**Wireless foot pedal for TIG welding**

**Who needs it, and why**
- Welders who work seated or standing at a bench and need both hands for torch and filler rod.
- Pedal cables get burnt, run over and tripped on. This pedal starts the arc and sets the current by radio.

**What it must do**
- The heel rests and the toes press. Pedal travel is 15 to 22 degrees.
- Toe force is 15 to 30 N to start and 40 to 60 N at full current.
- Gas and arc start within the first tenth of the travel. Current then follows the foot, and the pedal returns by itself.
- It can be lifted with a gloved hand, or dragged along by the boot that works it, with a pull of 60 N. Boots measure up to 105 mm wide and 95 mm high at the instep.
- 250 welding hours on one set of cells that any shop sells.

**Limits**
- Packed for transport: 340 mm long and 145 mm wide at most.
- Mass with cells: 2.4 kg at most.
- Someone will stand on it: 1,000 N without lasting damage.
- Indoor workshop with grinding dust, sparks and oil; no washing down.

**What it works with**
- Our 2.4 GHz receiver, a separate unit in the welding machine's socket, at up to 15 m. It drops the arc when the signal stops.
- Radio approval to EN 300 328.

**Volume and cost**
- 3,000 a year.
- Factory cost of 95 euros at most. Tooling must pay for itself within the first year.

**How we make things**
- We are a sheet-metal shop and buy in plastic parts.
- Parts longer than 200 mm are deburred by hand, so keep them few.
- Assembly is by general fitters with hand tools. There is no electronic calibration station.

---

**Where the foot turns the pedal**

The heel rests and the toes press, so the first question is where the treadle hinges. A tread for a work boot comes out near 293 mm long. Hinged at its heel end, it would lift the toe end by 293 × 0.33 = 97 mm over a 19 degree stroke. With the axle near the middle, the toe end moves about 49 mm and the heel sinks as the toes rise. I take the middle axle, with the tread sloping 25.5 degrees at rest and 6.5 degrees at full stroke.

Standing on the pedal is the heavy load: 1,000 N against 49 N in use. It must not pass through springs or gears. At rest the treadle's heel lies on two rubber pads over the rear of the base. At full stroke a bent wall under the treadle lands on two more pads on the base's deck. Between those, the axle carries the load.

**A box that needs no die**

A die-cast base would be stiff and neat, but a die of perhaps 40,000 euros puts 13 euros on each of the first 3,000 pedals. That is too much of a 95 euro target. Laser-cut, folded steel needs no die and is the shop's own trade. The base is a 1.5 mm S355 box, 80 mm wide, 222 mm long and 57.5 mm high at its deck. The treadle frame is also 1.5 mm; the heel panel is 2 mm. Of the sheet parts, only the base, treadle frame, bottom plate and the hoop's flat blank exceed 200 mm and need their edges brushed by hand.

Moulds go only where plastic earns them. The tread cover is PA6-GF30, because its lip, grip ribs and skirts would take many pieces in steel. The toe cap is flame-retardant ABS, because a steel nose would screen the antenna. The rack and pinion are small mouldings. Draft, even walls and thin ribs follow from that. The sheets of base and treadle ask for one bend radius per gauge, reliefs at the corners, and 0.15 mm of room where two powder-coated faces meet.

**Pivot and springs**

A 6 mm axle clamps a 12 mm steel sleeve between the frame's skirts, and the sleeve turns in two bought flanged bushes. It is 82.7 mm long, while the base measures 81.6 mm over the bush flanges. Tightening the axle nuts therefore cannot pinch the base. With 1,000 N over the axle, each bush sees 500 / (12 × 4.4) = 9.5 MPa.

Two torsion springs sit round the sleeve, where they take no room from the deck. In 3 mm wire on a 17 mm mean diameter, the pair gives about 0.136 N·m per degree, legs included. Wound 17 degrees at rest, that is 2.3 N·m, or 23 N with the toes 100 mm ahead of the axle. At full stroke, 36 degrees gives 4.9 N·m, or 49 N.

**Reading 19 degrees without a calibration station**

A potentiometer straight on the axle would use 19 of its 270 degrees, 7% of the track. A magnet and Hall sensor would resolve the angle, but the dust here is ground steel and clings to magnets. I gear the potentiometer up instead. A curved rack of 180-tooth pitch drives a 14-tooth pinion, so 19 × 180 / 14 = 244 degrees. That leaves 13 degrees of track at each end, and 28 degrees to each mechanical stop. The toe pads would have to give 3.1 mm of their 4 mm before the potentiometer took any load.

The fitter must not be able to mesh the gears a tooth out. A small web closes one gap of the rack, and only the pinion's one shortened tooth enters it. Slots in the sensor bracket let the teeth be pushed home on a strip of 0.1 mm paper, which leaves the backlash.

The arc start gets its own sealed microswitch, since an arc should not depend on one wiper. A setting screw 94 mm behind the axle holds the plunger in at rest. After 1.4 mm of lift the contact closes: 1.4 / 94 rad is 0.85 degrees, or 4.5% of the stroke. The heel panel carries the switch and runs on as a sloping roof over it and the cells, so grit slides off.

**Something to carry and drag by**

A fixed grip at the toe needs about 40 mm of hand room plus its bar. On a 306 mm pedal that exceeds 340 mm. A folding hoop across the tread adds almost no length, and the boot is already inside it. It is 2 mm S355, 120 mm clear between its legs and about 108 mm clear above the grip ribs.

The hoop turns on the axle's ends, and a 4 mm rod through the frame stops it at both ends of its 90 degree fold. A 60 N pull at 155 mm puts 60 × 155 / 14 = 664 N on that rod, half on each end. Bending over 8.75 mm gives 462 MPa. Mild steel bar would yield, so the rod is hardened 42CrMo4. Disc springs press each ear against a nylon spacer with about 530 N. At a friction of 0.2 that holds about 1 N·m, against about 0.13 N·m from the hoop's weight.

**Power and bought parts**

Three AA cells give 4.5 V. Taking 2 Ah from them, 250 hours allows 8 mA on average. They sit on a hatch in the bottom plate under two thumb screws. Bushes, pads, feet, switches, potentiometer, cell holder and screws are all stock items. The board is to use a ready radio module, to ease approval; the module isn't in the model yet.

**Putting it together**

1. Clinch nuts go into the sheet parts before coating. Pads and bushes follow.
2. The sleeve slides through bushes and spring coils, with the springs still unhooked.
3. The heel panel goes on with its switch.
4. The treadle, already carrying cover and rack, is lowered on, and the axle is pushed through treadle, hoop and spacers.
5. The springs' lower legs are lifted into open hooks from below, and the start screw is set and locked.
6. Washers, disc springs, stop rod and nuts follow.
7. The potentiometer goes in with its pinion keyed to the rack, then the toe cap with its board, the bottom plate and the battery hatch.
8. One full stroke teaches the board the ends of travel.

**Check against the brief**

- Travel: met, 19 degrees.
- Toe force: 23 and 49 N from the springs alone; to be tested with friction and weight.
- Return by itself: the springs still push back with 2.3 N·m at rest. Whether that beats friction and weight is to be tested too, with the hoop folded forward.
- Arc start: met, 4.5% of the stroke once the screw is set.
- Boot room: met, 120 × 108 mm.
- Lifting with a gloved hand: met, the upright hoop leaves 108 mm over the tread, and a hand needs about 40 mm.
- Pull of 60 N: the rod holds, at 462 MPa against a yield of about 900 MPa for hardened 42CrMo4; the whole hoop is to be tested. It is not made to be stood on. Upright, it bears a pull toward the heel only; pushed toward the toe, it folds against its friction. A free pedal also tips toward its heel once a level pull at the hoop's top passes about 10 N, so the full 60 N comes only when the pedal is held down or caught. Feet set farther out, as asked for below, raise that 10 N; whether the boot then drags the pedal before it tips must be tested.
- Packed size: met. The length is 309 mm at the worst treadle angle with the hoop folded, and the width is 127.4 mm over the axle nuts. With the wider feet the length comes to 191 + 48 + 67 + 21 = 327 mm, so their carriers must stay within 340 mm.
- Mass: 2.1 kg as drawn, under the limit of 2.4 kg. It isn't shown yet for the pedal with wider feet and stiffening, whose mass must be worked out before release.
- Standing load of 1,000 N: missed. With the weight between the stop pads I expect the main sections to hold, which is to be tested, but local peaks at bends and notches come close to yield, so there is no reserve. The feet are 191 mm apart under a 293 mm tread, so full weight on either end tips the pedal. It must not be released until the feet stand out as far as the tread reaches at its ends and sides, within the 0.3 kg left in the mass, and the whole pedal bears 1,000 N on either end. That puts the feet 48 mm farther back, 67 mm farther ahead and 22 mm farther out on each side, on carriers that have to be worked out. Once the pedal cannot tip, weight beyond the stop pads loads them and the frame with more than 1,000 N. On the heel's edge, 155 mm behind the axle, it puts 1,000 × 155 / 108 = 1,435 N on the heel pads. On the nose at full stroke, 122 mm ahead, it puts 1,000 × 122 / 81.5 = 1,497 N on the toe pads. Sections with no reserve at 1,000 N cannot be trusted with that, so the frame, the pads' seats and the base have to be stiffened out of the same 0.3 kg. The model has neither the wider feet nor the stiffening.
- Cell life: to be tested. I estimate 5.3 mA with the pedal down.
- Range of 15 m and EN 300 328: to be tested.
- Dust, sparks and oil: to be tested. The start switch is sealed and the board is to be varnished, but there is no gasket and the base is open round the pivot. The potentiometer isn't specified as sealed; if dust gets into it, a sealed one must take its place. It is an indoor pedal only.
- Factory cost and tooling payback: not costed; parts, moulds and assembly must be priced before any mould is ordered. Folded sheet, only four moulds and stock parts serve them.
- Fitting with hand tools: met by the keyed gears and the taught stroke. It relies on the potentiometer's shaft flat lying opposite its wiper, which must be checked on the first parts bought.

design.py (build123d, millimetres) builds the pieces and their assembly, and ends with product, the parts list, where each made piece names the folder of its shop programs. Part 1 of 2:

FILE: design.py
"""Wireless foot pedal for TIG welding: a sprung treadle with a folding hoop, on a steel base."""
from math import acos, cos, pi, radians, sin, tan

from build123d import *


# Sheet metal
T, PANEL_T = 1.5, 2
HOOP_T = 2
COATS = 0.15  # room for the powder on two faces that meet
BEND = 0.8  # inside radius, in thicknesses
OUT_R = (BEND + 1) * T
RELIEF = OUT_R + 1  # a bend ends this far from the corner of a box
CLEAR = {2: 2.2, 3: 3.4, 4: 4.5, 6: 6.5}  # through holes, by thread
CLINCH = {3: (4.2, 6.3, 1.5), 4: (5.4, 7.9, 2)}  # self-clinching nuts: hole, body, height
STANDOFF_D, STANDOFF_L = 4.2, 6  # self-clinching, M3: a foot's screw tightens on it and not on the rubber
BAR_W, BAR_T, BAR_R = 8, 4, 1.5  # round-edged flat for the heel panel's nut bars

# Base; y runs from its heel, z from its underside
BASE_W, BASE_L, BASE_H = 80, 222, 57.5
HALF = BASE_W / 2
FLANGE_W, FLANGE_END, TOE_FLANGE_W, TOE_FLANGE_Z, FRONT_LIP = 13, 11, 17, 22, 10
DECK_Y, REAR_LIP = 150, 15  # deck over the toe half
PIVOT_Y, PIVOT_Z = 122, 56.5
PANEL_HALF, PANEL_FLANGE = HALF - T - COATS, 13
PANEL_SCREW_Y, PANEL_SCREW_Z, PANEL_PITCH = 6.5, 11.5, 11
PANEL_SCREWS = [(PANEL_SCREW_Y, PANEL_SCREW_Z + side * PANEL_PITCH / 2) for side in (-1, 1)]
FOOT_D, FOOT_TIP_D, FOOT_H, FOOT_WEB, FOOT_RECESS = 21, 15, 10, 5, 8  # screw recess, whose floor the washer squeezes by 10%
FEET = [(x, BASE_L / 2 + y) for x in (-29.5, 29.5) for y in (-95.5, 95.5)]
PLATE_SCREWS = [(x, BASE_L / 2 + y) for x in (-32, 32) for y in (-82, 82)]

# Treadle; y runs along the tread and z square to it, both from the axle
TILT, STROKE = 25.5, 19
FRAME_HALF, WEB_Z, WEB_HEEL, WEB_LIP, STOP_WALL_Y, STOP_FOOT = 43, 33, -116, 7, 89, 8
SKIRT_EDGE = [(WEB_HEEL, 22, 3), (-74, 17, 20), (-19, -25, 90), (57, -25, 20), (77, -37, 25), (124, -37, 5), (107, WEB_Z - RELIEF, 15)]
TREAD_Z, TREAD_HALF, TREAD_WALL, TREAD_CHAMFER, DRAFT = 44, 48, 3, 2.5, 1.5  # no moulded grain
TOE_CENTRE, TOE_R, TOE_LEAN, TOE_ROUND, TOE_Z = 19, 108.5, 14, 25, -35.5
HEEL_CENTRE, HEEL_R, HEEL_Z, LIP_Z, LIP_T, LIP_BEVEL = -37, 109, 34.5, 56, 4.5, 2
SHOULDER_X, SHOULDER_DROP, SHOULDER_R = 39, 6, 8
COVER_EDGE = [(-136.5, HEEL_Z), (-133, 22.5, 11), (34, 22, 110), (91.5, TOE_Z, 70)]
SIDE_PANEL, SIDE_RISE, SIDE_FADE = [(-120, 40), (108, 33, 26), (137, -45), (-120, -45)], 0.6, 0.3
WAVES, WAVE_FIRST, WAVE_PITCH, WAVE_W, WAVE_H = 16, -124.5, 15.2, 5.5, 1.2
WAVE_LENGTH, WAVE_SWING, WAVE_CREST = 40, 4, -2
SOLE = [(0, -127), (21, -118), (30, -97), (31, -65), (33, -35), (39, -4), (41, 28), (38, 58), (28, 85), (16, 100), (-5, 107.5),
        (-25, 98), (-36, 73), (-41, 38), (-38, 6), (-28, -25), (-23, -47), (-27.5, -69), (-30.5, -92), (-22, -117)]
RIBS_X, RIBS_Y, RIB_T = (-24, -8, 8, 24), (-114, -80, -50, -20, 10, 40, 70), 1.6
COVER_SCREWS = [(x, RIBS_Y[n]) for x in RIBS_X[::3] for n in (1, 4, 6)]
BOSS_D, PILOT_D, PILOT_DEPTH, ROOT_R = 6, 2.3, 8.7, 0.6  # for 2.9 tapping screws

# Pivot and hoop
AXLE_D, AXLE_HOLE, AXLE_L, AXLE_THREAD = 6, 6.1, 122, 8
SLEEVE_D, SLEEVE_CHAMFER, SLEEVE_L = 12, 0.5, 2 * (FRAME_HALF - T - COATS)
BUSH_SEAT, BUSH_BARB, BUSH_NECK, BUSH_L, BUSH_FLANGE_D, BUSH_FLANGE = 13.6, 0.4, 1.8, 3.6, 17, 0.8  # clip bearing for a 12 mm shaft
EAR_X, HOOP_HALF, HOOP_H, STEP_Z = 50, 62, 155, 14.5
HOOP_CORNER, HOOP_R = 6.5, 6  # each corner is two bends of 45 degrees, so that the legs clear the punch
SPACER_D, SPACER_L = 12, EAR_X - FRAME_HALF
WASHER_D, WASHER_T, NUT_DEPTH = 12, 1, 7
DISC_BORE, DISC_T, DISC_SET = 6.2, 0.6, 0.7  # disc spring, 0.95 high when free: a quarter turn of each nut gives 530 N
HOOP_BEND_Z = HOOP_H - 10
HOOP_SIDE = [(-7, 9, 5), (-13.5, 5.5, 2.5), (-12, -21.5, 10), (24, -21.5, 19), (18.5, 12), (18.5, 19), (14.5, 44, 40), (26, 73, 55),
             (16.5, HOOP_BEND_Z), (16.5, HOOP_H + 1), (-3, HOOP_H + 1), (-3, HOOP_BEND_Z), (6, 76, 45), (-10.5, 41, 45), (-7, 19)]
ROD_D, ROD_L, ROD_R, ROD_ANGLE, FOLD = 4, 113, 14, -108, 90  # one rod gives both stop studs
ROD_THREAD, ROD_PLAY = 5, 0.5  # plain where the hoop bends it, and threaded only at its tips

# Return springs
WIRE, COIL_R, COIL_PITCH, LEG_RISE, SKID_BEND, SKID_L = 3, 8.5, 3.3, 22, 45, 6  # the upper leg rises to the web and bears on it with a skid
COIL_TURNS = 3.5 - (TILT + LEG_RISE) / 360
LOWER_LEG, UPPER_LEG = 34, (WEB_Z - T - WIRE / 2 - COIL_R) / sin(radians(LEG_RISE))
PRELOAD = 17  # degrees wound at rest: 23 N at the toe to start, 49 N where it meets the toe pads
COIL_L, SPRINGS_X = COIL_PITCH * COIL_TURNS, (-20, 20)
HOOK_W, HOOK_NIB, HOOK_REACH = 3.5, 1.5, 5.5  # the lower leg is lifted through an open slot and over a nib into its seat

# Stop pads, and the roof that leads grit off the heel
PAD_D, PAD_H, PAD_HOLE, PAD_GRIP, PAD_BARB = 16, 4, 6.4, 0.4, 1  # a pair gives 1.4 mm when the treadle flies back, and no steel meets
TOE_PADS = [(x, 203.5) for x in (-29, 29)]  # on the deck
HEEL_PADS = [(x, -108) for x in (-32, 32)]  # under the web, face down
ROOF_Z, ROOF_HEEL, ROOF_END = WEB_Z - T - PAD_H, -119, -8
HEEL_H = PIVOT_Z - PIVOT_Y * tan(radians(TILT)) + (ROOF_Z - PANEL_T) / cos(radians(TILT))  # the base's sides end under the roof

# Rack, pinion and potentiometer
MODULE, PRESSURE_ANGLE, SHIFT, BACKLASH, RACK_TEETH, PINION_TEETH = 0.8, 20, 0.3, 0.16, 180, 14
RACK_R, CENTRES = MODULE * RACK_TEETH / 2, MODULE * (RACK_TEETH + PINION_TEETH) / 2
MESH_ANGLE, RACK_START, RACK_COUNT = -46, -51, 16
RACK_X, RACK_W, RACK_WEB, RACK_BAND, RACK_FOOT, RACK_FOOT_W = -12, 6, 3, 13, 3.5, 18
RACK_SCREWS = [(0, 32), (0, 52)]
RACK_SLOT_Y, RACK_SLOT = 184, (RACK_W + 3, 24, 1)
KEY_W, KEY_CUT = 1.5, 3.5  # a web closes one gap of the rack, and only the pinion's one short tooth enters it
PINION_W, HUB_D, HUB_L, SHAFT_D, SHAFT_FLAT, SHAFT_L = 8, 13, 8, 6, 1.5, 25
SET_SCREW_D, SET_SCREW_L, SET_SCREW_Z = 2.5, 5, PINION_W + HUB_L / 2
POT_D, POT_H, POT_BUSH_D, POT_BUSH_L, POT_TAB, POT_LUGS, POT_LUG_R = 24, 12, 8, 7, 11, (-7.5, 0, 7.5), 18
POT_TURN, RATIO = 300, RACK_TEETH / PINION_TEETH  # from stop to stop; its track takes the middle 270 degrees
POT_SPARE = (POT_TURN - STROKE * RATIO) / 2  # left before each of its own stops
FLAT_ANGLE = -90 - STROKE * RATIO / 2  # at rest; the shaft's flat lies opposite the wiper, so it faces the lugs at half stroke
KEY_ANGLE = (TILT + MESH_ANGLE + 180 - FLAT_ANGLE) % 360  # from the pinion's flat to its short tooth
POT_X = RACK_X - 0.5 + SHAFT_L  # the pinion's hub stays 1.5 clear of the rack
POT_Y, POT_Z = PIVOT_Y + CENTRES * cos(radians(TILT + MESH_ANGLE)), PIVOT_Z + CENTRES * sin(radians(TILT + MESH_ANGLE))
BRACKET_H, BRACKET_L, BRACKET_FLANGE = BASE_H - T - POT_Z, 44, 11
BRACKET_SCREWS, MESH_SETTING = [(6.5, y) for y in (-16, 16)], 2.5

# Start switch, sealed, of the subminiature pattern: the head of a setting screw under the heel holds it open
SWITCH_L, SWITCH_H, SWITCH_W, SWITCH_BELOW, SWITCH_PITCH, SWITCH_LEADS = 20, 10, 6.4, 3, 9.5, (8, -8)
PLUNGER_X, PLUNGER_D, PLUNGER_L, PLUNGER_FREE, PLUNGER_TRAVEL = 2.5, 2.5, 5, 10.6, 3.3
PLUNGER_IN = 1.7  # at rest: 1.4 mm of lift closes the contact, it opens again 1.2 before the heel pads land, and 1.6 is left for their give
START_X, START_Y, START_Z, START_HOLE = PANEL_HALF - PANEL_T - SWITCH_W / 2, -94, 26, 9
SWITCH_Y, SWITCH_Z = START_Y + PLUNGER_X, START_Z + PLUNGER_IN - PLUNGER_FREE
SWITCH_SCREWS = [(SWITCH_Y + side * SWITCH_PITCH / 2, SWITCH_Z) for side in (-1, 1)]

# Toe cap and what it carries; z runs out of the base's toe, y up from its underside
CAP_W, CAP_H, CAP_DEPTH, CAP_LEAN, CAP_ROUND, CAP_EDGE, CAP_WALL = 79, 57, 21, 5.5, 6, 3, 2.5
CAP_SCREWS, WELL_D, WELL_FLOOR = [(x, 29) for x in (-29.5, 29.5)], 6.5, 1.6
ROCKER_X, ROCKER_Y, ROCKER_HOLE = -22, 14.5, (19.8, 13.3)  # cut-out of a 21 x 15 rocker switch in a wall of 2 to 3 mm
ROCKER_LUGS, ROCKER_DEPTH = (-3.5, 3.5), 17
BOARD_W, BOARD_H, BOARD_T, BOARD_Y, BOARD_Z = 44, 30, 1.6, 37.5, 8.5  # its parts face outward and the antenna down, 15 mm clear of the steel
BOARD_SCREWS, BOARD_HOLE = [(x, -5.5) for x in (-18.5, 18.5)], 2.5
BOARD_BOSS_D, BOARD_PILOT_D, BOARD_PILOT_DEPTH = 5, 1.7, 5.6  # for 2.2 tapping screws
LAMP_AT, LAMP_LEAD, BUTTON_AT, BUTTON_D, BUTTON_H, BUTTON_TRAVEL = (-17.5, -11.5), 4, (-11, 0), 3.5, 9.5, 0.25
POWER_PLUG, SENSOR_PLUG, PIN_PITCH, PLUG_H = (-18, 4.5, 2), (9, 4.5, 5), 2, 8  # JST PH on the board's back: first pin and number of pins

# Battery hatch and wiring
HATCH_Y, HATCH_W, HATCH_L, HATCH_SCREWS = 74, 58, 96, [(0, -42), (0, 42)]
TAB_W, TAB_L, TAB_H = 20, 8, 7
HOLDER_Y, HOLDER_W, HOLDER_L, HOLDER_H, HOLDER_WALL, HOLDER_SCREWS = 4, 48, 58, 16, 1.5, [(-7.5, 0), (7.5, 0)]
HATCH_WINDOW = (HOLDER_W + 2, HOLDER_L + 2 * HOLDER_Y + 6, 5)
CELL_D, CELL_BAY, CELL_L, CELLS_X = 14.3, 14.6, 50.3, (-15, 0, 15)  # IEC LR6
CELL_Z = HOLDER_WALL + 0.5 + CELL_D / 2
SNAP_PITCH, SNAP_L, SNAP_W, SNAP_H = 12.7, 25, 12, 7  # snap terminals as on a 6LR61 battery
FUSE_Y, FUSE_Z, FUSE_L = 80, 20, 24
TIES_Y, TIES_Z, TIE_EYE, LEAD_D = (55, 120, 185), 12, 4.7, 1.2  # the wires are tied along the right side, clear of rack and springs

FAR = 200  # beyond any piece
STANDING, HANGING = (Align.CENTER, Align.CENTER, Align.MIN), (Align.CENTER, Align.CENTER, Align.MAX)
RIGHT, LEFT, DOWN = Plane.YZ.location, Rot(0, 0, 180) * Plane.YZ.location, Rot(180, 0, 0)
FORWARD, BACK = Rot(0, 0, 180) * Plane.XZ.location, Plane.XZ.location
PIVOT = Pos(0, PIVOT_Y, PIVOT_Z) * Rot(TILT, 0, 0)


def polar(r, angle):
    return r * cos(radians(angle)), r * sin(radians(angle))


def slope(angle):
    return tan(radians(angle))


def both_sides(corners):
    """Corners on the +x side, followed by their mirror images."""
    return [*corners, *[(-x, *rest) for x, *rest in reversed(corners)]]


def outline(corners):
    """A face from corners (x, y), or (x, y, radius) where they are rounded."""
    face = Face(Wire.make_polygon([corner[:2] for corner in corners]))
    for x, y, radius in (corner for corner in corners if len(corner) == 3):
        face = face.fillet_2d(radius, [face.vertices().sort_by_distance((x, y, 0))[0]])
    return face if face.normal_at().Z > 0 else -face


def folded(corners, t=T):
    """Section of bent sheet. The corners run along one face with the metal on their left; a third number is an inside radius."""
    points = [Vector(corner[:2]) for corner in corners]
    lefts = [Vector(0, 0, 1).cross(b - a).normalized() for a, b in zip(points, points[1:])]
    near, far = [], []
    for corner, point, a, b in zip(corners, points, lefts[:1] + lefts, lefts + lefts[-1:]):
        other, turn, r = point + (a + b) * t / (1 + a.dot(b)), a.cross(b).Z, (*corner, BEND * t)[2]
        bent = abs(turn) > 1e-6
        near.append((point.X, point.Y, r + t * (turn > 0))[:2 + bent])
        far.append((other.X, other.Y, r + t * (turn < 0))[:2 + bent])
    return outline(near + far[::-1])


def turned(corners):
    """A round piece from its half section, as corners (radius, z) or (radius, z, rounding)."""
    with BuildPart() as piece:
        with BuildSketch(Plane.XZ):
            add(outline(corners))
        revolve()
    return piece.part


def on_base(y, z):
    """Where a point of the resting treadle lies on the base's side."""
    point = Vector(y, z).rotate(Axis.Z, TILT)
    return PIVOT_Y + point.X, PIVOT_Z + point.Y


def make_base_body():
    top, toe, cheek, crest = BASE_H - RELIEF, BASE_L - RELIEF, DECK_Y - REAR_LIP, on_base(ROOF_END, ROOF_Z - PANEL_T)
    with BuildPart() as body:
        with BuildSketch(Plane.YZ.offset(HALF)):  # side, with a cheek round the pivot
            add(outline([(0, RELIEF), (BASE_L, RELIEF), (BASE_L, TOE_FLANGE_Z - T, 1), (toe, TOE_FLANGE_Z - T), (toe, top), (cheek, top, 2),
                         (cheek, crest[1], 12), (*crest, 10), (0, HEEL_H, 1)]))
            with Locations((PIVOT_Y, PIVOT_Z)):  # bush seat, and room for the stop rod's swing
                Circle(BUSH_SEAT / 2, mode=Mode.SUBTRACT)
                SlotArc(Edge.make_circle(ROD_R, start_angle=ROD_ANGLE + TILT - STROKE - 2, end_angle=ROD_ANGLE + TILT + 2), ROD_D + 1.5, mode=Mode.SUBTRACT)
            with Locations(PANEL_SCREWS):
                Circle(CLEAR[4] / 2, mode=Mode.SUBTRACT)
            with Locations((toe, TOE_FLANGE_Z - T / 2)):  # relief under the toe flange
                Circle(T / 2, mode=Mode.SUBTRACT)
        extrude(amount=-T)
        with BuildSketch(Plane.XZ):  # bottom flange
            add(folded([(HALF - FLANGE_W, 0), (HALF, 0), (HALF, RELIEF)]))
        extrude(amount=-BASE_L)
        with BuildSketch():
            with Locations(PLATE_SCREWS):
                Circle(CLINCH[3][0] / 2)
            Rectangle(BASE_W - 2 * FLANGE_END, 2 * FEET[0][1])
        extrude(amount=T, mode=Mode.SUBTRACT)
        with BuildSketch(Plane.XY.offset(TOE_FLANGE_Z)):  # toe flange, notched for the deck's front lip
            add(folded([(HALF, toe), (HALF, BASE_L), (HALF - TOE_FLANGE_W, BASE_L)]))
        extrude(amount=top - TOE_FLANGE_Z)
        with BuildSketch(Plane.XZ.offset(-BASE_L)):
            with Locations((0, BASE_H)):
                Rectangle(BASE_W - 2 * RELIEF + 1, 2 * FRONT_LIP + 0.5)
            with Locations(CAP_SCREWS):
                Circle(CLINCH[3][0] / 2)
        extrude(amount=T, mode=Mode.SUBTRACT)
        mirror(about=Plane.YZ)
        with BuildSketch(Plane.XZ.offset(-toe)):  # deck
            add(folded(both_sides([(HALF, top), (HALF, BASE_H)])))
        extrude(amount=toe - DECK_Y - RELIEF)
        with BuildSketch(Plane.YZ):  # its two lips
            add(folded([(BASE_L, BASE_H - FRONT_LIP), (BASE_L, BASE_H), (DECK_Y, BASE_H), (DECK_Y, BASE_H - REAR_LIP)]))
        extrude(amount=HALF - RELIEF, both=True)
        with BuildSketch(Plane.XY.offset(BASE_H)):
            with Locations((RACK_X + RACK_W / 2, RACK_SLOT_Y)):  # the rack passes here
                RectangleRounded(*RACK_SLOT)
            with Locations(TOE_PADS):
                Circle(PAD_HOLE / 2)
            with Locations((POT_X, POT_Y)), Locations(BRACKET_SCREWS):
                Circle(CLINCH[3][0] / 2)
        extrude(amount=-T, mode=Mode.SUBTRACT)
        with BuildSketch(Plane.XZ.offset(-DECK_Y)):  # hooks for the springs' lower legs
            w, high = HOOK_W / 2, HOOK_NIB + HOOK_W
            with Locations([(x + COIL_L / 2, PIVOT_Z - COIL_R - WIRE / 2) for x in SPRINGS_X]):
                add(outline([(w, 0, 1), (w, high, 1), (-HOOK_REACH - w, high, 1), (-HOOK_REACH - w, -REAR_LIP),
                             (w - HOOK_REACH, -REAR_LIP), (w - HOOK_REACH, HOOK_NIB, 0.8), (-w, HOOK_NIB, 0.4), (-w, 0, 1)]))
        extrude(amount=-T, mode=Mode.SUBTRACT)
    return body.part


def make_heel_panel():
    relief, crest, seat_end = (BEND + 1) * PANEL_T + 1, on_base(ROOF_END, ROOF_Z), SWITCH_Y + SWITCH_L / 2
    top = crest[1] - crest[0] * slope(TILT)
    with BuildPart() as panel:
        with BuildSketch(Plane.XY.offset(OUT_R)):  # face and side flanges
            add(folded(both_sides([(PANEL_HALF, PANEL_FLANGE), (PANEL_HALF, 0)])[::-1], PANEL_T))
        extrude(amount=top - relief - OUT_R)
        with BuildSketch(Plane.YZ.offset(PANEL_HALF)):  # the right flange runs on as the start switch's seat
            add(outline([(PANEL_FLANGE, OUT_R), *[(*on_base(seat_end, SWITCH_Z + z), 2) for z in (-5, 7)], (PANEL_FLANGE, top - relief)]))
            with Locations([on_base(*screw) for screw in SWITCH_SCREWS]):
                Circle(1, mode=Mode.SUBTRACT)  # M2
        extrude(amount=-PANEL_T)
        with BuildSketch(Plane.YZ):  # roof
            add(folded([crest, (0, top), (0, T + 0.5)], PANEL_T))
        extrude(amount=PANEL_HALF - relief, both=True)
        with Locations((0, 0, 0.2)):  # tongue between the base's flanges
            Box(BASE_W - 2 * FLANGE_END - 0.6, PANEL_T, OUT_R, align=(Align.CENTER, Align.MIN, Align.MIN))
        with BuildSketch(Plane(PIVOT).offset(ROOF_Z)):  # the roof widens to lie on the base's sides
            add(outline(both_sides([(HALF, ROOF_HEEL, 1), (HALF, ROOF_END, 2)])))
        extrude(amount=-PANEL_T)
        with Locations(PIVOT * Pos(START_X, START_Y, ROOF_Z)):  # the setting screw meets the switch here
            Hole(START_HOLE / 2, PANEL_T)
        with BuildSketch(Plane.YZ):
            with Locations(PANEL_SCREWS):
                Circle(CLEAR[4] / 2)
        extrude(amount=PANEL_HALF, both=True, mode=Mode.SUBTRACT)
    return panel.part


def make_panel_nut_bar():
    """Two M4 holes in a flat bar that lies behind sheet too thin to tap."""
    with BuildPart() as bar:
        with BuildSketch(Plane.YZ):
            RectangleRounded(BAR_W, BAR_T, BAR_R)
        extrude(amount=(PANEL_PITCH + BAR_W) / 2, both=True)
        with GridLocations(PANEL_PITCH, 0, 2, 1):
            Hole(2)
    return bar.part


def make_bottom_plate():
    with BuildPart() as plate:
        with BuildSketch() as blank:
            Rectangle(BASE_W, BASE_L, align=(Align.CENTER, Align.MIN))
            fillet(blank.vertices(), 2)
            with Locations(FEET):
                Circle(STANDOFF_D / 2, mode=Mode.SUBTRACT)
            with Locations(PLATE_SCREWS):
                Circle(CLEAR[3] / 2, mode=Mode.SUBTRACT)
            with Locations((0, HATCH_Y)):
                RectangleRounded(*HATCH_WINDOW, mode=Mode.SUBTRACT)
                with Locations(HATCH_SCREWS):
                    Circle(CLINCH[3][0] / 2, mode=Mode.SUBTRACT)
        extrude(amount=T)
    return plate.part


def make_battery_hatch():
    with BuildPart() as hatch:
        with BuildSketch():
            RectangleRounded(HATCH_W, HATCH_L, 8)
            with Locations(HATCH_SCREWS):
                Circle(CLEAR[3] / 2, mode=Mode.SUBTRACT)
            with Locations((0, HOLDER_Y)), Locations(HOLDER_SCREWS):
                Circle(CLINCH[3][0] / 2, mode=Mode.SUBTRACT)
        extrude(amount=T)
        with BuildSketch(Plane.YZ):  # tab to lift it by
            end = HATCH_L / 2 + TAB_L
            add(folded([(end, T - TAB_H), (end, T), (HATCH_L / 2, T)]))
        extrude(amount=TAB_W / 2, both=True)
        fillet(hatch.edges().filter_by(Axis.Y).group_by(Axis.Z)[0], 2)
    return hatch.part

def make_sensor_bracket():
    """Its origin is the middle of the potentiometer's seat."""
    with BuildPart() as bracket:
        with BuildSketch(Plane.XZ):
            add(folded([(BRACKET_FLANGE, BRACKET_H), (-T, BRACKET_H), (-T, -POT_D / 2)]))
        extrude(amount=BRACKET_L / 2, both=True)
        fillet(bracket.edges().filter_by(Axis.X).group_by(Axis.Z)[0], 10)
        with BuildSketch(Plane.YZ):
            Circle(POT_BUSH_D / 2 + 0.1)
            with Locations((POT_TAB, 0)):
                Circle(1.5)
        extrude(amount=-T, mode=Mode.SUBTRACT)
        with BuildSketch(Plane.XY.offset(BRACKET_H)):  # slots: the teeth are pushed home on a strip of 0.1 mm paper, which leaves their backlash
            with Locations(BRACKET_SCREWS):
                SlotCenterToCenter(MESH_SETTING, CLEAR[3], rotation=90)
        extrude(amount=-T, mode=Mode.SUBTRACT)
    return bracket.part

def make_treadle_frame():
    down, under, heel, bend = TILT - STROKE, WEB_Z - RELIEF, WEB_HEEL - RELIEF, Vector(STOP_WALL_Y - T, WEB_Z - T)
    ankle = bend + polar(PIVOT_Z + bend.rotate(Axis.Z, down).Y - BASE_H - PAD_H - T, -90 - down)
    foot = ankle + polar(STOP_FOOT - T, 180 - down)
    with BuildPart() as frame:
        with BuildSketch(Plane.YZ.offset(FRAME_HALF)):  # skirts
            add(outline([*SKIRT_EDGE, (WEB_HEEL, under)]))
            Circle(AXLE_HOLE / 2, mode=Mode.SUBTRACT)
            with Locations(polar(ROD_R, ROD_ANGLE)):
                Circle(ROD_D / 2 + 0.1, mode=Mode.SUBTRACT)
        extrude(amount=-T)
        mirror(about=Plane.YZ)
        with BuildSketch(Plane.XZ.offset(-WEB_HEEL)):  # web
            add(folded(both_sides([(FRAME_HALF, under), (FRAME_HALF, WEB_Z)])))
        extrude(amount=WEB_HEEL - STOP_WALL_Y + RELIEF)
        with BuildSketch(Plane.YZ):  # heel lip, and the stop wall, whose foot lands flat on the toe pads
            add(folded([(heel, WEB_Z + WEB_LIP), (heel, bend.Y), *[(corner.X, corner.Y) for corner in (bend, ankle, foot)]]))
        extrude(amount=FRAME_HALF - RELIEF, both=True)
        with BuildSketch(Plane.XY.offset(WEB_Z)):
            with Locations(COVER_SCREWS):
                Circle(CLEAR[3] / 2)
            with Locations(HEEL_PADS):
                Circle(PAD_HOLE / 2)
            with Locations((START_X, START_Y)):
                Circle(CLINCH[3][0] / 2)
            with Locations(RACK_SCREWS):
                Circle(CLINCH[4][0] / 2)
        extrude(amount=-T, mode=Mode.SUBTRACT)
    return frame.part


def make_hoop():
    with BuildPart() as hoop:
        with BuildSketch(Plane.XZ):
            add(folded(both_sides([(EAR_X + HOOP_T, -30), (EAR_X + HOOP_T, STEP_Z, HOOP_T), (HOOP_HALF, STEP_Z, HOOP_T),
                                   (HOOP_HALF, HOOP_H - HOOP_CORNER, HOOP_R), (HOOP_HALF - HOOP_CORNER, HOOP_H, HOOP_R)]), HOOP_T))
        extrude(amount=30, both=True)
        with BuildSketch(Plane.YZ):
            add(outline(HOOP_SIDE))
            Circle(CLEAR[AXLE_D] / 2, mode=Mode.SUBTRACT)
            SlotArc(Edge.make_circle(ROD_R, start_angle=ROD_ANGLE + 1, end_angle=ROD_ANGLE + FOLD - 1), CLEAR[ROD_D], mode=Mode.SUBTRACT)
        extrude(amount=HOOP_HALF + 1, both=True, mode=Mode.INTERSECT)
    return hoop.part


def cover_side(z, inset=0):
    return TREAD_HALF - inset + (TREAD_Z - TREAD_CHAMFER - z) * slope(DRAFT), z


def cover_form(inset=0):
    """The tread cover as a solid block, with round toe and heel, drafted sides and bevelled edges; inset gives what lies so far inside."""
    top, low = TREAD_Z - inset, TOE_Z - 5
    toe = [TOE_R - inset / cos(radians(TOE_LEAN)) + (TREAD_Z - z) * slope(TOE_LEAN) for z in (low, top)]
    with BuildPart() as form:
        with Locations(Pos(0, TOE_CENTRE)):
            add(turned([(0, low), (toe[0], low), (toe[1], top, TOE_ROUND - inset), (0, top)]))
        with Locations((0, HEEL_CENTRE, low)):
            Cone(HEEL_R - inset + (top - low) * slope(DRAFT), HEEL_R - inset, top - low, align=STANDING)
        with BuildSketch(Plane.XZ):
            add(outline(both_sides([cover_side(z, inset) for z in (TOE_Z - 2, LIP_Z)])))
        extrude(amount=FAR, both=True, mode=Mode.INTERSECT)
        sides = form.faces().filter_by(GeomType.PLANE).sort_by(Axis.X)
        chamfer([edge for face in (sides[0], sides[-1]) for edge in face.edges().sort_by(Axis.Y)[1:].sort_by(Axis.Z)[1:]], TREAD_CHAMFER - inset / 2)
    return form.part


def under_cover():
    """All that lies under the cover's wavy rim, and between its skirts under the heel wall."""
    with BuildPart() as under:
        with BuildSketch(Plane.YZ):
            add(outline([(-FAR, HEEL_Z), *COVER_EDGE, (FAR, TOE_Z), (FAR, -FAR), (-FAR, -FAR)]))
        extrude(amount=FAR, both=True)
        with BuildSketch(Plane.XZ.offset(FAR)):
            add(outline(both_sides([cover_side(0, TREAD_WALL), cover_side(HEEL_Z, TREAD_WALL)])))
        extrude(amount=-FAR - RIBS_Y[0] + RIB_T)
    return under.part


def make_tread_cover():
    heel, ceiling = HEEL_R - (LIP_Z - TREAD_Z) * slope(DRAFT), TREAD_Z - TREAD_WALL
    root, sunk = TREAD_Z - TREAD_CHAMFER, TREAD_Z - 2 * TREAD_CHAMFER
    with BuildPart() as block:
        with BuildSketch(Plane.XZ.offset(-HEEL_CENTRE)):  # heel lip
            add(outline([(HEEL_R + (TREAD_Z - sunk) * slope(DRAFT), sunk), (heel, LIP_Z), (HEEL_R - LIP_T, LIP_Z, 0.5), (heel - LIP_T, sunk)]))
        revolve(axis=Axis((0, HEEL_CENTRE, 0), (0, 0, -1)), revolution_arc=180)
        with BuildSketch(Plane.XZ):
            add(outline(both_sides([cover_side(sunk), (*cover_side(LIP_Z - SHOULDER_DROP), SHOULDER_R), (SHOULDER_X, LIP_Z, SHOULDER_R)])))
        extrude(amount=FAR, mode=Mode.INTERSECT)
        add(cover_form())
        chamfer(block.faces().filter_by(GeomType.CONE).sort_by(Axis.Y)[0].edges().sort_by(Axis.Z)[1:], LIP_BEVEL)
    with BuildSketch() as wave:
        rear, front = [[(WAVE_CREST + n * WAVE_LENGTH / 4, WAVE_SWING * cos(n * pi / 2) + side * WAVE_W / 2) for n in range(-5, 6)] for side in (-1, 1)]
        with BuildLine():
            for n in range(0, 10, 2):
                ThreePointArc(rear[n:n + 3])
                ThreePointArc(front[n:n + 3])
            Line(rear[0], front[0])
            Line(rear[-1], front[-1])
        make_face()
    rib = outline(both_sides([(RIB_T / 2, WEB_Z), (RIB_T / 2 + 0.1, ceiling + 1)]))
    with BuildPart() as room:  # the hollow, less the ribs and bosses that stand on the frame
        add(cover_form(TREAD_WALL))
        with BuildSketch(Plane.XZ.offset(-RIBS_Y[0])):
            with Locations([(x, 0) for x in RIBS_X]):
                add(rib)
        extrude(amount=-2 * FAR, mode=Mode.SUBTRACT)
        with BuildSketch(Plane.YZ):
            with Locations([(y, 0) for y in RIBS_Y]):
                add(rib)
        extrude(amount=TREAD_HALF, both=True, mode=Mode.SUBTRACT)
        with Locations([(x, y, WEB_Z) for x, y in COVER_SCREWS]):
            Cone(BOSS_D / 2, BOSS_D / 2 + 0.15, ceiling + 1 - WEB_Z, align=STANDING, mode=Mode.SUBTRACT)
            Cone(PILOT_D / 2 + 0.08, PILOT_D / 2, PILOT_DEPTH, align=STANDING)
        bays = room.faces().filter_by_position(Axis.Z, ceiling - 0.01, ceiling + 0.01).filter_by_position(Axis.X, RIBS_X[0], RIBS_X[-1])
        fillet(bays.filter_by_position(Axis.Y, RIBS_Y[0], RIBS_Y[-1]).edges(), ROOT_R)
    side = Plane.YZ.offset(TREAD_HALF).shift_origin((TREAD_HALF, 0, root)).rotated((0, -DRAFT, -SIDE_FADE))
    with BuildPart() as panel:  # raised side panel, which fades out toward the heel
        for rise, grow in ((SIDE_RISE, -0.5), (-1.3, 1)):
            with BuildSketch(side.offset(rise)):
                add(outline([(y + grow, z + grow - root, *[r + grow for r in radius]) for y, z, *radius in SIDE_PANEL]))
        loft(ruled=True)
    with BuildPart() as cover:
        add([block.part, panel.part, panel.part.mirror(Plane.YZ)])
        with BuildSketch(Plane.XY.offset(TREAD_Z + WAVE_H)):  # grip ribs
            with Locations([(0, WAVE_FIRST + i * WAVE_PITCH) for i in range(WAVES)]):
                add(wave.sketch)
            with Locations((WAVE_CREST, WAVE_FIRST - 0.5)):  # the first is filled in to the sole's heel
                Rectangle(WAVE_LENGTH / 2, WAVE_W)
            with BuildLine():
                Spline(SOLE, periodic=True)
            make_face(mode=Mode.INTERSECT)
        extrude(amount=WAVE_H + 0.5, dir=(0, 0, -1))
        add(room.part, mode=Mode.SUBTRACT)
        add(under_cover(), mode=Mode.SUBTRACT)
    return cover.part


def cap_front(y):
    return CAP_DEPTH - y * slope(CAP_LEAN)


def cap_form(inset=0):
    """The toe cap as a solid block, or what lies a wall's thickness inside it."""
    half, lean, low, high = CAP_W / 2 - inset, CAP_DEPTH * slope(DRAFT), inset, CAP_H - inset
    with BuildPart() as form:
        with BuildSketch(Plane.YZ):
            add(outline([(low, 0), (high, 0), *[(y, cap_front(y) - inset, CAP_ROUND - inset) for y in (high - lean, low + lean)]]))
        extrude(amount=CAP_W, both=True)
        with BuildSketch(Plane.XZ):
            add(outline(both_sides([(half, 0), (half - lean, CAP_DEPTH)])))
        extrude(amount=-CAP_H, mode=Mode.INTERSECT)
        sides = form.faces().sort_by(Axis.X)
        fillet([edge for face in (sides[0], sides[-1]) for edge in face.edges().sort_by(Axis.Z)[1:]], CAP_EDGE - inset)
        with Locations(CAP_SCREWS):  # screw wells
            Cone(WELL_D / 2 + inset * 0.8, WELL_D / 2 + inset * 0.8 + 0.4, CAP_DEPTH, align=STANDING, mode=Mode.SUBTRACT)
    return form.part


def make_toe_cap():
    bosses = [(x, BOARD_Y + y, BOARD_Z + BOARD_T) for x, y in BOARD_SCREWS]
    with BuildPart() as room:  # the hollow, less the board's bosses
        add(cap_form(CAP_WALL))
        with Locations(bosses):
            Cone(BOARD_BOSS_D / 2, BOARD_BOSS_D / 2 + 0.3, CAP_DEPTH - BOARD_Z, align=STANDING, mode=Mode.SUBTRACT)
        ceiling = room.faces().sort_by(SortBy.AREA)[-2]
        fillet([wire.edge() for wire in ceiling.inner_wires()], ROOT_R)
    with BuildPart() as cap:
        add(cap_form())
        add(room.part, mode=Mode.SUBTRACT)
        with Locations(CAP_SCREWS):  # floors of the wells
            Cylinder(WELL_D / 2 + 1, WELL_FLOOR, align=STANDING)
            Cylinder(CLEAR[3] / 2, WELL_FLOOR, align=STANDING, mode=Mode.SUBTRACT)
        with Locations(bosses):
            Cone(BOARD_PILOT_D / 2 + 0.06, BOARD_PILOT_D / 2, BOARD_PILOT_DEPTH, align=STANDING, mode=Mode.SUBTRACT)
        with BuildSketch(Plane.XY.offset(BOARD_Z)):
            with Locations((ROCKER_X, ROCKER_Y - CAP_WALL / 2 * slope(CAP_LEAN))):
                Rectangle(*ROCKER_HOLE)
            for at, radius in ((LAMP_AT, 1.6), (BUTTON_AT, BUTTON_D / 2 + 0.4)):
                with Locations((0, BOARD_Y)), Locations(at):
                    Circle(radius)
        extrude(amount=CAP_DEPTH, mode=Mode.SUBTRACT)
    return cap.part


def root_radius(teeth, shift):
    return MODULE * (teeth / 2 + shift - 1.25)


def tooth(teeth, shift):
    """One involute tooth on the +x axis, reaching a little into its rim."""
    angle, root = radians(PRESSURE_ANGLE), root_radius(teeth, shift)
    base, tip = MODULE * teeth / 2 * cos(angle), root + 2.25 * MODULE
    half = (pi / 2 + 2 * shift * tan(angle) - BACKLASH / MODULE / 2) / teeth + tan(angle) - angle
    start, flank = max(base, root - 0.1), []
    for step in range(6):
        r = start + (tip - start) * step / 5
        turn = half - tan(acos(base / r)) + acos(base / r)
        flank.append((r * cos(turn), r * sin(turn)))
    with BuildSketch() as shape:
        with BuildLine():
            Spline(flank)
            Polyline(flank[0], (root - 0.5, flank[0][1]), (root - 0.5, 0))
            Line(flank[-1], (flank[-1][0], 0))
            mirror(about=Plane.XZ)
        make_face()
    face = shape.face()
    return face if face.normal_at().Z > 0 else -face


def make_rack():
    """Its origin is on the axle; x runs along the tread, y square to it."""
    root, top = root_radius(RACK_TEETH, -SHIFT), WEB_Z - T
    first, last = RACK_SCREWS[0][1] - 7, RACK_SCREWS[-1][1] + 14
    sector = outline([(0, 0), polar(2 * RACK_R, RACK_START - 1.5), (2 * RACK_R, top), (0, top)])
    with BuildPart() as rack:
        with BuildSketch():  # curved arm and its gusset
            Circle(root)
            Circle(root - RACK_BAND, mode=Mode.SUBTRACT)
            add(outline([(first, top), (first, top - RACK_FOOT), (root - RACK_BAND + 2, -5), (root - RACK_BAND + 2, top)]))
            add(sector, mode=Mode.INTERSECT)
        extrude(amount=RACK_WEB)
        with BuildSketch() as rim:
            Circle(root)
            with PolarLocations(0, RACK_COUNT, RACK_START, RACK_COUNT * 360 / RACK_TEETH):
                add(tooth(RACK_TEETH, -SHIFT))
            fillet([v for v in rim.vertices() if abs(Vector(v).length - root) < 0.01 and v.Y < -1], 0.25)
            Circle(root - RACK_WEB, mode=Mode.SUBTRACT)
            add(sector, mode=Mode.INTERSECT)
        extrude(amount=RACK_W)
        with PolarLocations(root + MODULE, 1, MESH_ANGLE):  # timing key
            Box(2.2 * MODULE, pi * MODULE, KEY_W, align=STANDING)
        with BuildSketch(Plane.YZ.offset(first)):  # foot
            under = top - RACK_FOOT
            add(outline([(top, 0), (top, RACK_FOOT_W), (under + 0.06, RACK_FOOT_W), (under - 0.12, 0)]))
        extrude(amount=last - first)
        with BuildSketch(Plane.XZ.offset(-top)):
            add(outline([(first, RACK_WEB), (first + 2, RACK_FOOT_W), (first, RACK_FOOT_W)]))
            add(outline([(last, RACK_WEB), (last, RACK_FOOT_W), (last - 2, RACK_FOOT_W)]))
            with Locations([(y, x - RACK_X) for x, y in RACK_SCREWS]):
                Circle(CLEAR[4] / 2)
        extrude(amount=RACK_FOOT + 0.2, mode=Mode.SUBTRACT)
    return rack.part


def flatted(play=0):
    """Section of the potentiometer's 6 mm shaft with its flat, 4.5 across."""
    with BuildSketch() as section:
        Circle(SHAFT_D / 2 + play)
        split(bisect_by=Plane.YZ.offset(SHAFT_FLAT + play), keep=Keep.BOTTOM)
    return section.sketch


def make_pinion(tapped=True):
    root = root_radius(PINION_TEETH, SHIFT)
    with BuildPart() as pinion:
        with BuildSketch() as wheel:
            Circle(root)
            with PolarLocations(0, PINION_TEETH, KEY_ANGLE):
                add(tooth(PINION_TEETH, SHIFT))
            fillet([v for v in wheel.vertices() if abs(Vector(v).length - root) < 0.01], 0.25)
        extrude(amount=PINION_W)
        with PolarLocations(root, 1, KEY_ANGLE):  # the short tooth, which faces the rack at rest
            Box(3 * MODULE, 3 * MODULE, KEY_CUT, align=(Align.MIN, Align.CENTER, Align.MIN), mode=Mode.SUBTRACT)
        with Locations((0, 0, PINION_W)):
            Cone(HUB_D / 2 + 0.15, HUB_D / 2, HUB_L, align=STANDING)
        extrude(flatted(0.05), PINION_W + HUB_L, dir=(0, 0, 1), mode=Mode.SUBTRACT)
        if tapped:  # for the set screw
            with Locations(Pos(0, 0, SET_SCREW_Z) * RIGHT):
                Cylinder(SET_SCREW_D / 2, HUB_D, align=STANDING, mode=Mode.SUBTRACT)
    return pinion.part


def make_rod(d, length):
    with BuildPart() as rod:
        Cylinder(d / 2, length, align=HANGING)
        chamfer(rod.edges().filter_by(GeomType.CIRCLE), d / 8)
    return rod.part


def make_axle():
    return make_rod(AXLE_D, AXLE_L)


def make_stop_rod():
    return make_rod(ROD_D, ROD_L)


def make_pivot_sleeve():
    with BuildPart() as sleeve:
        Cylinder(SLEEVE_D / 2, SLEEVE_L)
        Hole(AXLE_HOLE / 2)
        chamfer(sleeve.edges().filter_by(GeomType.CIRCLE), SLEEVE_CHAMFER)
    return sleeve.part


def make_return_spring():
    """Wound about z; pressing the treadle winds it tighter."""
    def tip():
        return spring.faces().filter_by(GeomType.PLANE).sort_by(Axis.Z)[-1]

    with BuildPart() as spring:
        with BuildLine() as path:
            Helix(COIL_PITCH, COIL_L, COIL_R)
        with BuildSketch(Plane.XZ):
            with Locations((COIL_R, 0)):
                Circle(WIRE / 2)
        sweep(path=path.line, is_frenet=True)
        for end, leg in zip(spring.faces().filter_by(GeomType.PLANE).sort_by(Axis.Z), (LOWER_LEG, UPPER_LEG)):
            extrude(end, leg)
        revolve(tip(), Axis(end.normal_at() * UPPER_LEG, (0, 0, 1)), SKID_BEND)
        extrude(tip(), SKID_L)
    return spring.part


def make_board():
    with BuildPart() as board:
        with BuildSketch():
            Rectangle(BOARD_W, BOARD_H)
            with Locations(BOARD_SCREWS):
                Circle(BOARD_HOLE / 2, mode=Mode.SUBTRACT)
        extrude(amount=BOARD_T)
    return board.part


# Bought parts; knurls, clinching undercuts, the bush's slit and the set screw's socket are left off


def make_bush():
    """A barbed ring springs out behind the sheet."""
    bore, seat, flange = SLEEVE_D / 2 + 0.1, BUSH_SEAT / 2, BUSH_FLANGE_D / 2
    return turned([(bore, BUSH_FLANGE), (flange, BUSH_FLANGE), (flange, 0), (seat, 0), (seat, -BUSH_NECK), (seat + BUSH_BARB, -BUSH_NECK),
                   (seat - 0.2, -BUSH_L), (bore, -BUSH_L)])


def make_foot():
    bore, recess = STANDOFF_D / 2, FOOT_RECESS / 2
    return turned([(bore, 0), (FOOT_D / 2, 0), (FOOT_D / 2 - 0.8, -2, 3), (FOOT_TIP_D / 2, -FOOT_H, 2),
                   (recess + 0.3, -FOOT_H), (recess, -FOOT_WEB), (bore, -FOOT_WEB)])


def make_stop_pad():
    neck, barb = (PAD_HOLE + PAD_GRIP) / 2, PAD_HOLE / 2 + PAD_BARB
    return turned([(0, PAD_H), (PAD_D / 2 - 0.3, PAD_H, 0.8), (PAD_D / 2, 0), (neck, 0), (neck, -T), (barb, -T),
                   (barb, -T - 0.5), (barb - 2 * PAD_BARB, -T - 3), (0, -T - 3)])


def make_screw(d, length, head_d, head_h, key=0, crown=0.7):
    """The head has a socket for that key, or else a cross recess."""
    with BuildPart() as screw:
        add(turned([(0, -length), (0.38 * d, -length), (d / 2, 0.12 * d - length), (d / 2, 0), (head_d / 2, 0), (head_d / 2, head_h, crown * head_h), (0, head_h)]))
        with BuildSketch(Plane.XY.offset(head_h)):
            if key:
                RegularPolygon(key / 2, 6, major_radius=False)
            else:
                Rectangle(d, d / 4)
                Rectangle(d / 4, d)
        extrude(amount=-0.6 * head_h, mode=Mode.SUBTRACT)
    return screw.part


def make_thumb_screw():
    return turned([(0, -6), (1.5, -6), (1.5, 0), (6, 0), (6, 6, 1), (0, 6)])


def make_nut(d, flats, height, dome_d=0, overall=0, depth=0):
    with BuildPart() as nut:
        with BuildSketch():
            RegularPolygon(flats / 2, 6, major_radius=False)
        extrude(amount=height)
        add(turned([(0, 0), (flats, 0), (flats, height - flats / 4), (0.48 * flats, height), (0, height)]), mode=Mode.INTERSECT)
        if dome_d:
            add(turned([(0, 0), (dome_d / 2, 0), (dome_d / 2, overall, dome_d / 2 - 0.2), (0, overall)]))
        Cylinder(d / 2, depth or height, align=STANDING, mode=Mode.SUBTRACT)
    return nut.part


def make_setting_screw():
    with BuildPart() as screw:
        add([make_nut(3, 5.5, 2), Pos(0, 0, 2) * make_rod(3, 12)])
        Cylinder(2, 2, align=STANDING)
    return screw.part


def make_ring(bore, outside, t, dish=0):
    return turned([(bore / 2, dish), (outside / 2, 0), (outside / 2, t), (bore / 2, t + dish)])


def make_clinch_nut(d):
    hole, body, height = CLINCH[d]
    return turned([(d / 2, -0.9), (hole / 2, -0.9), (hole / 2, 0), (body / 2, 0), (body / 2, height), (d / 2, height)])

def make_potentiometer():
    with BuildPart() as pot:
        Cylinder(POT_D / 2, POT_H, align=STANDING)
        Cylinder(POT_BUSH_D / 2, POT_BUSH_L, align=HANGING)
        Cylinder(SHAFT_D / 2 + 0.03, POT_BUSH_L, align=HANGING, mode=Mode.SUBTRACT)
        with Locations((POT_TAB, 0)):
            Box(1.2, 2.5, 2.5, align=HANGING)
        with Locations([(x, -POT_LUG_R, POT_H / 2) for x in POT_LUGS]):
            Box(3, 10, 0.6, align=(Align.CENTER, Align.MIN, Align.CENTER))
    return pot.part


def make_potentiometer_shaft():
    with BuildPart() as shaft:
        extrude(flatted(), SHAFT_L, dir=(0, 0, -1))
        Cylinder(SHAFT_D / 2, SHAFT_L - PINION_W - HUB_L, align=HANGING)
    return shaft.part

def make_microswitch():
    with BuildPart() as switch:
        with BuildSketch():
            with Locations((0, SWITCH_H / 2 - SWITCH_BELOW)):
                Rectangle(SWITCH_L, SWITCH_H)
            with GridLocations(SWITCH_PITCH, 0, 2, 1):
                Circle(1.2, mode=Mode.SUBTRACT)
        extrude(amount=SWITCH_W)
        with Locations(Pos(PLUNGER_X, SWITCH_H - SWITCH_BELOW, SWITCH_W / 2) * FORWARD):
            Hole(PLUNGER_D / 2 + 0.05, PLUNGER_L)
    return switch.part


def make_pairing_switch():
    with BuildPart() as switch:
        Box(6, 6, 3.5, align=STANDING)
        with Locations((0, 0, 1)):
            Cylinder(BUTTON_D / 2 + 0.05, 3, align=STANDING, mode=Mode.SUBTRACT)
    return switch.part


def make_plug(pins):
    """Header and crimped plug, mated; its origin is the first pin."""
    with BuildPart() as plug:
        with Locations((PIN_PITCH * (pins - 1) / 2, 0.5)):
            Box(PIN_PITCH * (pins + 1), 4.5, PLUG_H, align=HANGING)
    return plug.part


def make_power_switch():
    with BuildPart() as switch:
        Box(21, 15, 2, align=STANDING)
        Box(19, 12.7, 11, align=HANGING)
        with BuildSketch(Plane.XZ):  # snap wings
            add(outline(both_sides([(9.5, -8), (10.3, -CAP_WALL - 0.2)])))
        extrude(amount=5, both=True)
        with Locations([(x, 0) for x in ROCKER_LUGS]):
            Box(0.8, 4.8, ROCKER_DEPTH, align=HANGING)
        Box(17, 10.4, 8, mode=Mode.SUBTRACT)
        with Locations(BACK):
            Cylinder(1.05, 12, mode=Mode.SUBTRACT)
    return switch.part


def make_power_rocker():
    with BuildPart() as rocker:
        with BuildSketch(Plane.XZ):
            add(outline([(-7.5, -1.5), (7.5, 1), (7, 5), (0, 3), (-8, 2.5)]))
        extrude(amount=5, both=True)
        with Locations(BACK):
            Cylinder(1, 11.8)
    return rocker.part


def make_lamp():
    with BuildPart() as lamp:
        add(turned([(0, 0), (1.9, 0), (1.9, 1), (1.5, 1), (1.5, 5.2, 1.4), (0, 5.2)]))
        Box(3, 0.5, LAMP_LEAD, align=HANGING)
    return lamp.part


def make_cell():
    return turned([(0, 0), (CELL_D / 2, 0), (CELL_D / 2, CELL_L - 1.2), (2.5, CELL_L - 1.2), (2.5, CELL_L), (0, CELL_L)])


def snap_studs():
    with BuildPart() as studs:
        with GridLocations(SNAP_PITCH, 0, 2, 1):
            Cone(2.5, 2.9, 3, align=STANDING)
    return studs.part


def make_battery_snap():
    with BuildPart() as snap:
        with BuildSketch():
            SlotOverall(SNAP_L, SNAP_W)
        extrude(amount=SNAP_H)
        add(snap_studs(), mode=Mode.SUBTRACT)
    return snap.part


def make_battery_holder():
    inside = HOLDER_L - 2 * HOLDER_WALL
    with BuildPart() as holder:
        Box(HOLDER_W, HOLDER_L, HOLDER_H, align=STANDING)
        with Locations((0, 0, HOLDER_WALL)):
            Box(HOLDER_W - 2 * HOLDER_WALL, inside, HOLDER_H, align=STANDING, mode=Mode.SUBTRACT)
        with GridLocations(0, CELL_L / 2, 1, 2):  # clips that reach past the cells' middle
            Box(HOLDER_W, 8, CELL_Z + 3, align=STANDING)
        with Locations([Pos(x, 0, CELL_Z) * BACK for x in CELLS_X]):  # spring contacts, wired in series
            Cylinder(3, inside)
            with Locations((0, (CELL_BAY - CELL_D) / 2)):
                Cylinder(CELL_BAY / 2, CELL_L, mode=Mode.SUBTRACT)
        with Locations(Pos(0, -HOLDER_L / 2, CELL_Z) * BACK):
            add(snap_studs())
        with Locations(HOLDER_SCREWS):
            Hole(CLEAR[3] / 2)
    return holder.part


def make_fuse():
    """In its sleeve, with a lead out of each end."""
    with BuildPart() as fuse:
        Cylinder(4, 3.4)
        with Locations(RIGHT):
            Cylinder(1.5, FUSE_L)
    return fuse.part


def make_tie_mount():
    """The pad with its cable tie; the wires run along x."""
    with BuildPart() as mount:
        Box(12.5, 12.5, 1.2, align=STANDING)
        Box(6, 6, 3, align=STANDING)
        with Locations(Pos(0, 0, TIE_EYE) * RIGHT):
            Cylinder(2.5, 2.5)
            Hole(1.5)
    return mount.part


if __name__ == "__main__":
    base = Pos(0, 0, FOOT_H + T)
    treadle = base * PIVOT
    switch, start = treadle * Pos(PANEL_HALF - PANEL_T, SWITCH_Y, SWITCH_Z) * LEFT, treadle * Pos(START_X, START_Y, 0)
    bracket = base * Pos(POT_X, POT_Y, POT_Z)
    shaft = bracket * Rot(FLAT_ANGLE, 0, 0) * RIGHT
    rod = treadle * Pos(0, *polar(ROD_R, ROD_ANGLE))
    cap = base * Pos(0, BASE_L, 0) * FORWARD
    rocker = cap * Pos(ROCKER_X, ROCKER_Y, cap_front(ROCKER_Y)) * Rot(-CAP_LEAN, 0, 0)
    board = cap * Pos(0, BOARD_Y, BOARD_Z)
    button = board * Pos(*BUTTON_AT, BOARD_T)
    hatch = base * Pos(0, HATCH_Y, -2 * T)
    holder = hatch * Pos(0, HOLDER_Y, T)
    snap = holder * Pos(0, -HOLDER_L / 2, CELL_Z) * BACK
    fuse_tie, ties = base * Pos(HALF - T, FUSE_Y, FUSE_Z) * LEFT, [base * Pos(HALF - T, y, TIES_Z) * LEFT for y in TIES_Y]
    fuse = fuse_tie * Pos(-FUSE_L / 3, 0, TIE_EYE)
    coils = [base * Plane((x + COIL_L / 2, PIVOT_Y, PIVOT_Z), (0, 0, -1), (-1, 0, 0)).location for x in SPRINGS_X]

    def pair(place, x):
        """Two places that look outward, on the right and on the left."""
        return [place * Pos(x, 0, 0) * RIGHT, place * Pos(-x, 0, 0) * LEFT]

    def at(place, *point):
        return list((place * Pos(*point)).position)

    def copies(name, first, last):
        return [f"{name}-{n}" for n in range(first, last + 1)]

    def put(names, way, travel):
        return {"put": [names] if isinstance(names, str) else names, "from": way, "travel": travel}

    def put_pair(name, travel):
        return [put(f"{name}-1", right, travel), put(f"{name}-2", left, travel)]

    def wire(colour, *points):
        return {"d": LEAD_D, "finish": f"{colour} plastic", "through": [["base", point, way] for point, way in points]}

    def tied(places, n, way):
        """Where the nth wire of a bundle of four passes these ties."""
        y, z = polar(0.7 * LEAD_D, 45 + 90 * n)
        return [(at(place, 0, y, TIE_EYE + z), way) for place in places]

    def from_snap(side):
        """A lead of the battery snap, with a loop in the empty heel that lets the hatch come out."""
        z = 8 + side * LEAD_D
        return [(at(snap, -SNAP_L / 2, 0, SNAP_H / 2 + side * LEAD_D), left), (at(base, -26, 33, z), behind), (at(base, 0, 20, z), right)]

    m4, m3, m2 = make_screw(4, 8, 8, 3.1), make_screw(3, 5, 5.7, 1.65, 2), make_screw(2, 8, 3.8, 2, 1.5, 0.1)
    tapping, board_screw = make_screw(2.9, 9.5, 5.5, 2.4), make_screw(2.2, 6.5, 4.2, 1.8)
    clinch3, clinch4 = make_clinch_nut(3), make_clinch_nut(4)
    pivot_nut, stop_nut = make_nut(AXLE_D, 10, 3, 8.4, 9, NUT_DEPTH), make_nut(ROD_D, 7, 3.2, 6.6, 8, 4.8)
    washer, disc = make_ring(6.1, WASHER_D, WASHER_T), make_ring(DISC_BORE, WASHER_D, DISC_T, DISC_SET - DISC_T)
    standoff, foot_washer, nut_bar, mount = make_ring(3, STANDOFF_D, STANDOFF_L), make_ring(3.2, 7, 0.5), make_panel_nut_bar(), make_tie_mount()
    foot, pad, bush, spring, cell, thumb = make_foot(), make_stop_pad(), make_bush(), make_return_spring(), make_cell(), make_thumb_screw()
    spacer, ear = make_ring(CLEAR[AXLE_D], SPACER_D, SPACER_L), EAR_X + HOOP_T

    assembly = Compound(children=[
        base * make_base_body(),  # Base body-1
        base * make_heel_panel(),  # Heel panel-1
        *[place * Rot(0, 0, 90) * nut_bar for place in pair(base * Pos(0, PANEL_SCREW_Y, PANEL_SCREW_Z), PANEL_HALF - PANEL_T - BAR_T / 2)],  # Panel nut bar
        base * Pos(0, 0, -T) * make_bottom_plate(),  # Bottom plate-1
        cap * make_toe_cap(),  # Toe cap-1
        *[Pos(x, y, FOOT_H) * foot for x, y in FEET],  # Foot
        *[base * Pos(x, y, 0) * DOWN * standoff for x, y in FEET],  # Standoff
        *[base * Pos(x, y, -STANDOFF_L) * DOWN * foot_washer for x, y in FEET],  # Foot washer
        treadle * make_treadle_frame(),  # Treadle frame-1
        treadle * make_tread_cover(),  # Tread cover-1
        treadle * make_hoop(),  # Hoop-1
        treadle * Pos(AXLE_L / 2, 0, 0) * RIGHT * make_axle(),  # Axle-1
        treadle * RIGHT * make_pivot_sleeve(),  # Pivot sleeve-1
        *[place * bush for place in pair(treadle, HALF)],  # Bush
        *[place * spacer for place in pair(treadle, FRAME_HALF)],  # Spacer
        *[place * washer for x in (ear, ear + WASHER_T + DISC_SET) for place in pair(treadle, x)],  # Washer
        *[place * disc for place in pair(treadle, ear + WASHER_T)],  # Disc spring
        *[place * Rot(0, 0, 30) * pivot_nut for place in pair(treadle, ear + 2 * WASHER_T + DISC_SET)],  # Pivot nut
        rod * Pos(ROD_L / 2, 0, 0) * RIGHT * make_stop_rod(),  # Stop rod-1
        *[place * stop_nut for place in pair(rod, ear + ROD_PLAY)],  # Stop nut
        *[place * spring for place in coils],  # Return spring
        *[base * Pos(x, y, BASE_H) * pad for x, y in TOE_PADS],  # Stop pad
        *[treadle * Pos(x, y, WEB_Z - T) * DOWN * pad for x, y in HEEL_PADS],  # Stop pad
        treadle * Pos(RACK_X, 0, 0) * RIGHT * make_rack(),  # Rack-1
        bracket * make_sensor_bracket(),  # Sensor bracket-1
        bracket * RIGHT * make_potentiometer(),  # Potentiometer-1
        shaft * make_potentiometer_shaft(),  # Potentiometer shaft-1
        bracket * Pos(-T, 0, 0) * LEFT * make_nut(POT_BUSH_D, 11, 2),  # Bush nut-1
        shaft * Pos(0, 0, -SHAFT_L) * make_pinion(),  # Pinion-1
        shaft * Pos(SHAFT_FLAT + SET_SCREW_L, 0, SET_SCREW_Z - SHAFT_L) * RIGHT * make_rod(SET_SCREW_D, SET_SCREW_L),  # Set screw-1
        switch * make_microswitch(),  # Microswitch-1
        start * Pos(0, 0, START_Z) * make_rod(PLUNGER_D, PLUNGER_L),  # Microswitch plunger-1
        start * Pos(0, 0, START_Z + 2) * DOWN * make_setting_screw(),  # Setting screw-1
        start * Pos(0, 0, WEB_Z - T) * DOWN * make_nut(3, 5.5, 2.4),  # Lock nut-1
        board * make_board(),  # Transmitter board-1

        board * Pos(*LAMP_AT, BOARD_T + LAMP_LEAD) * make_lamp(),  # Lamp-1
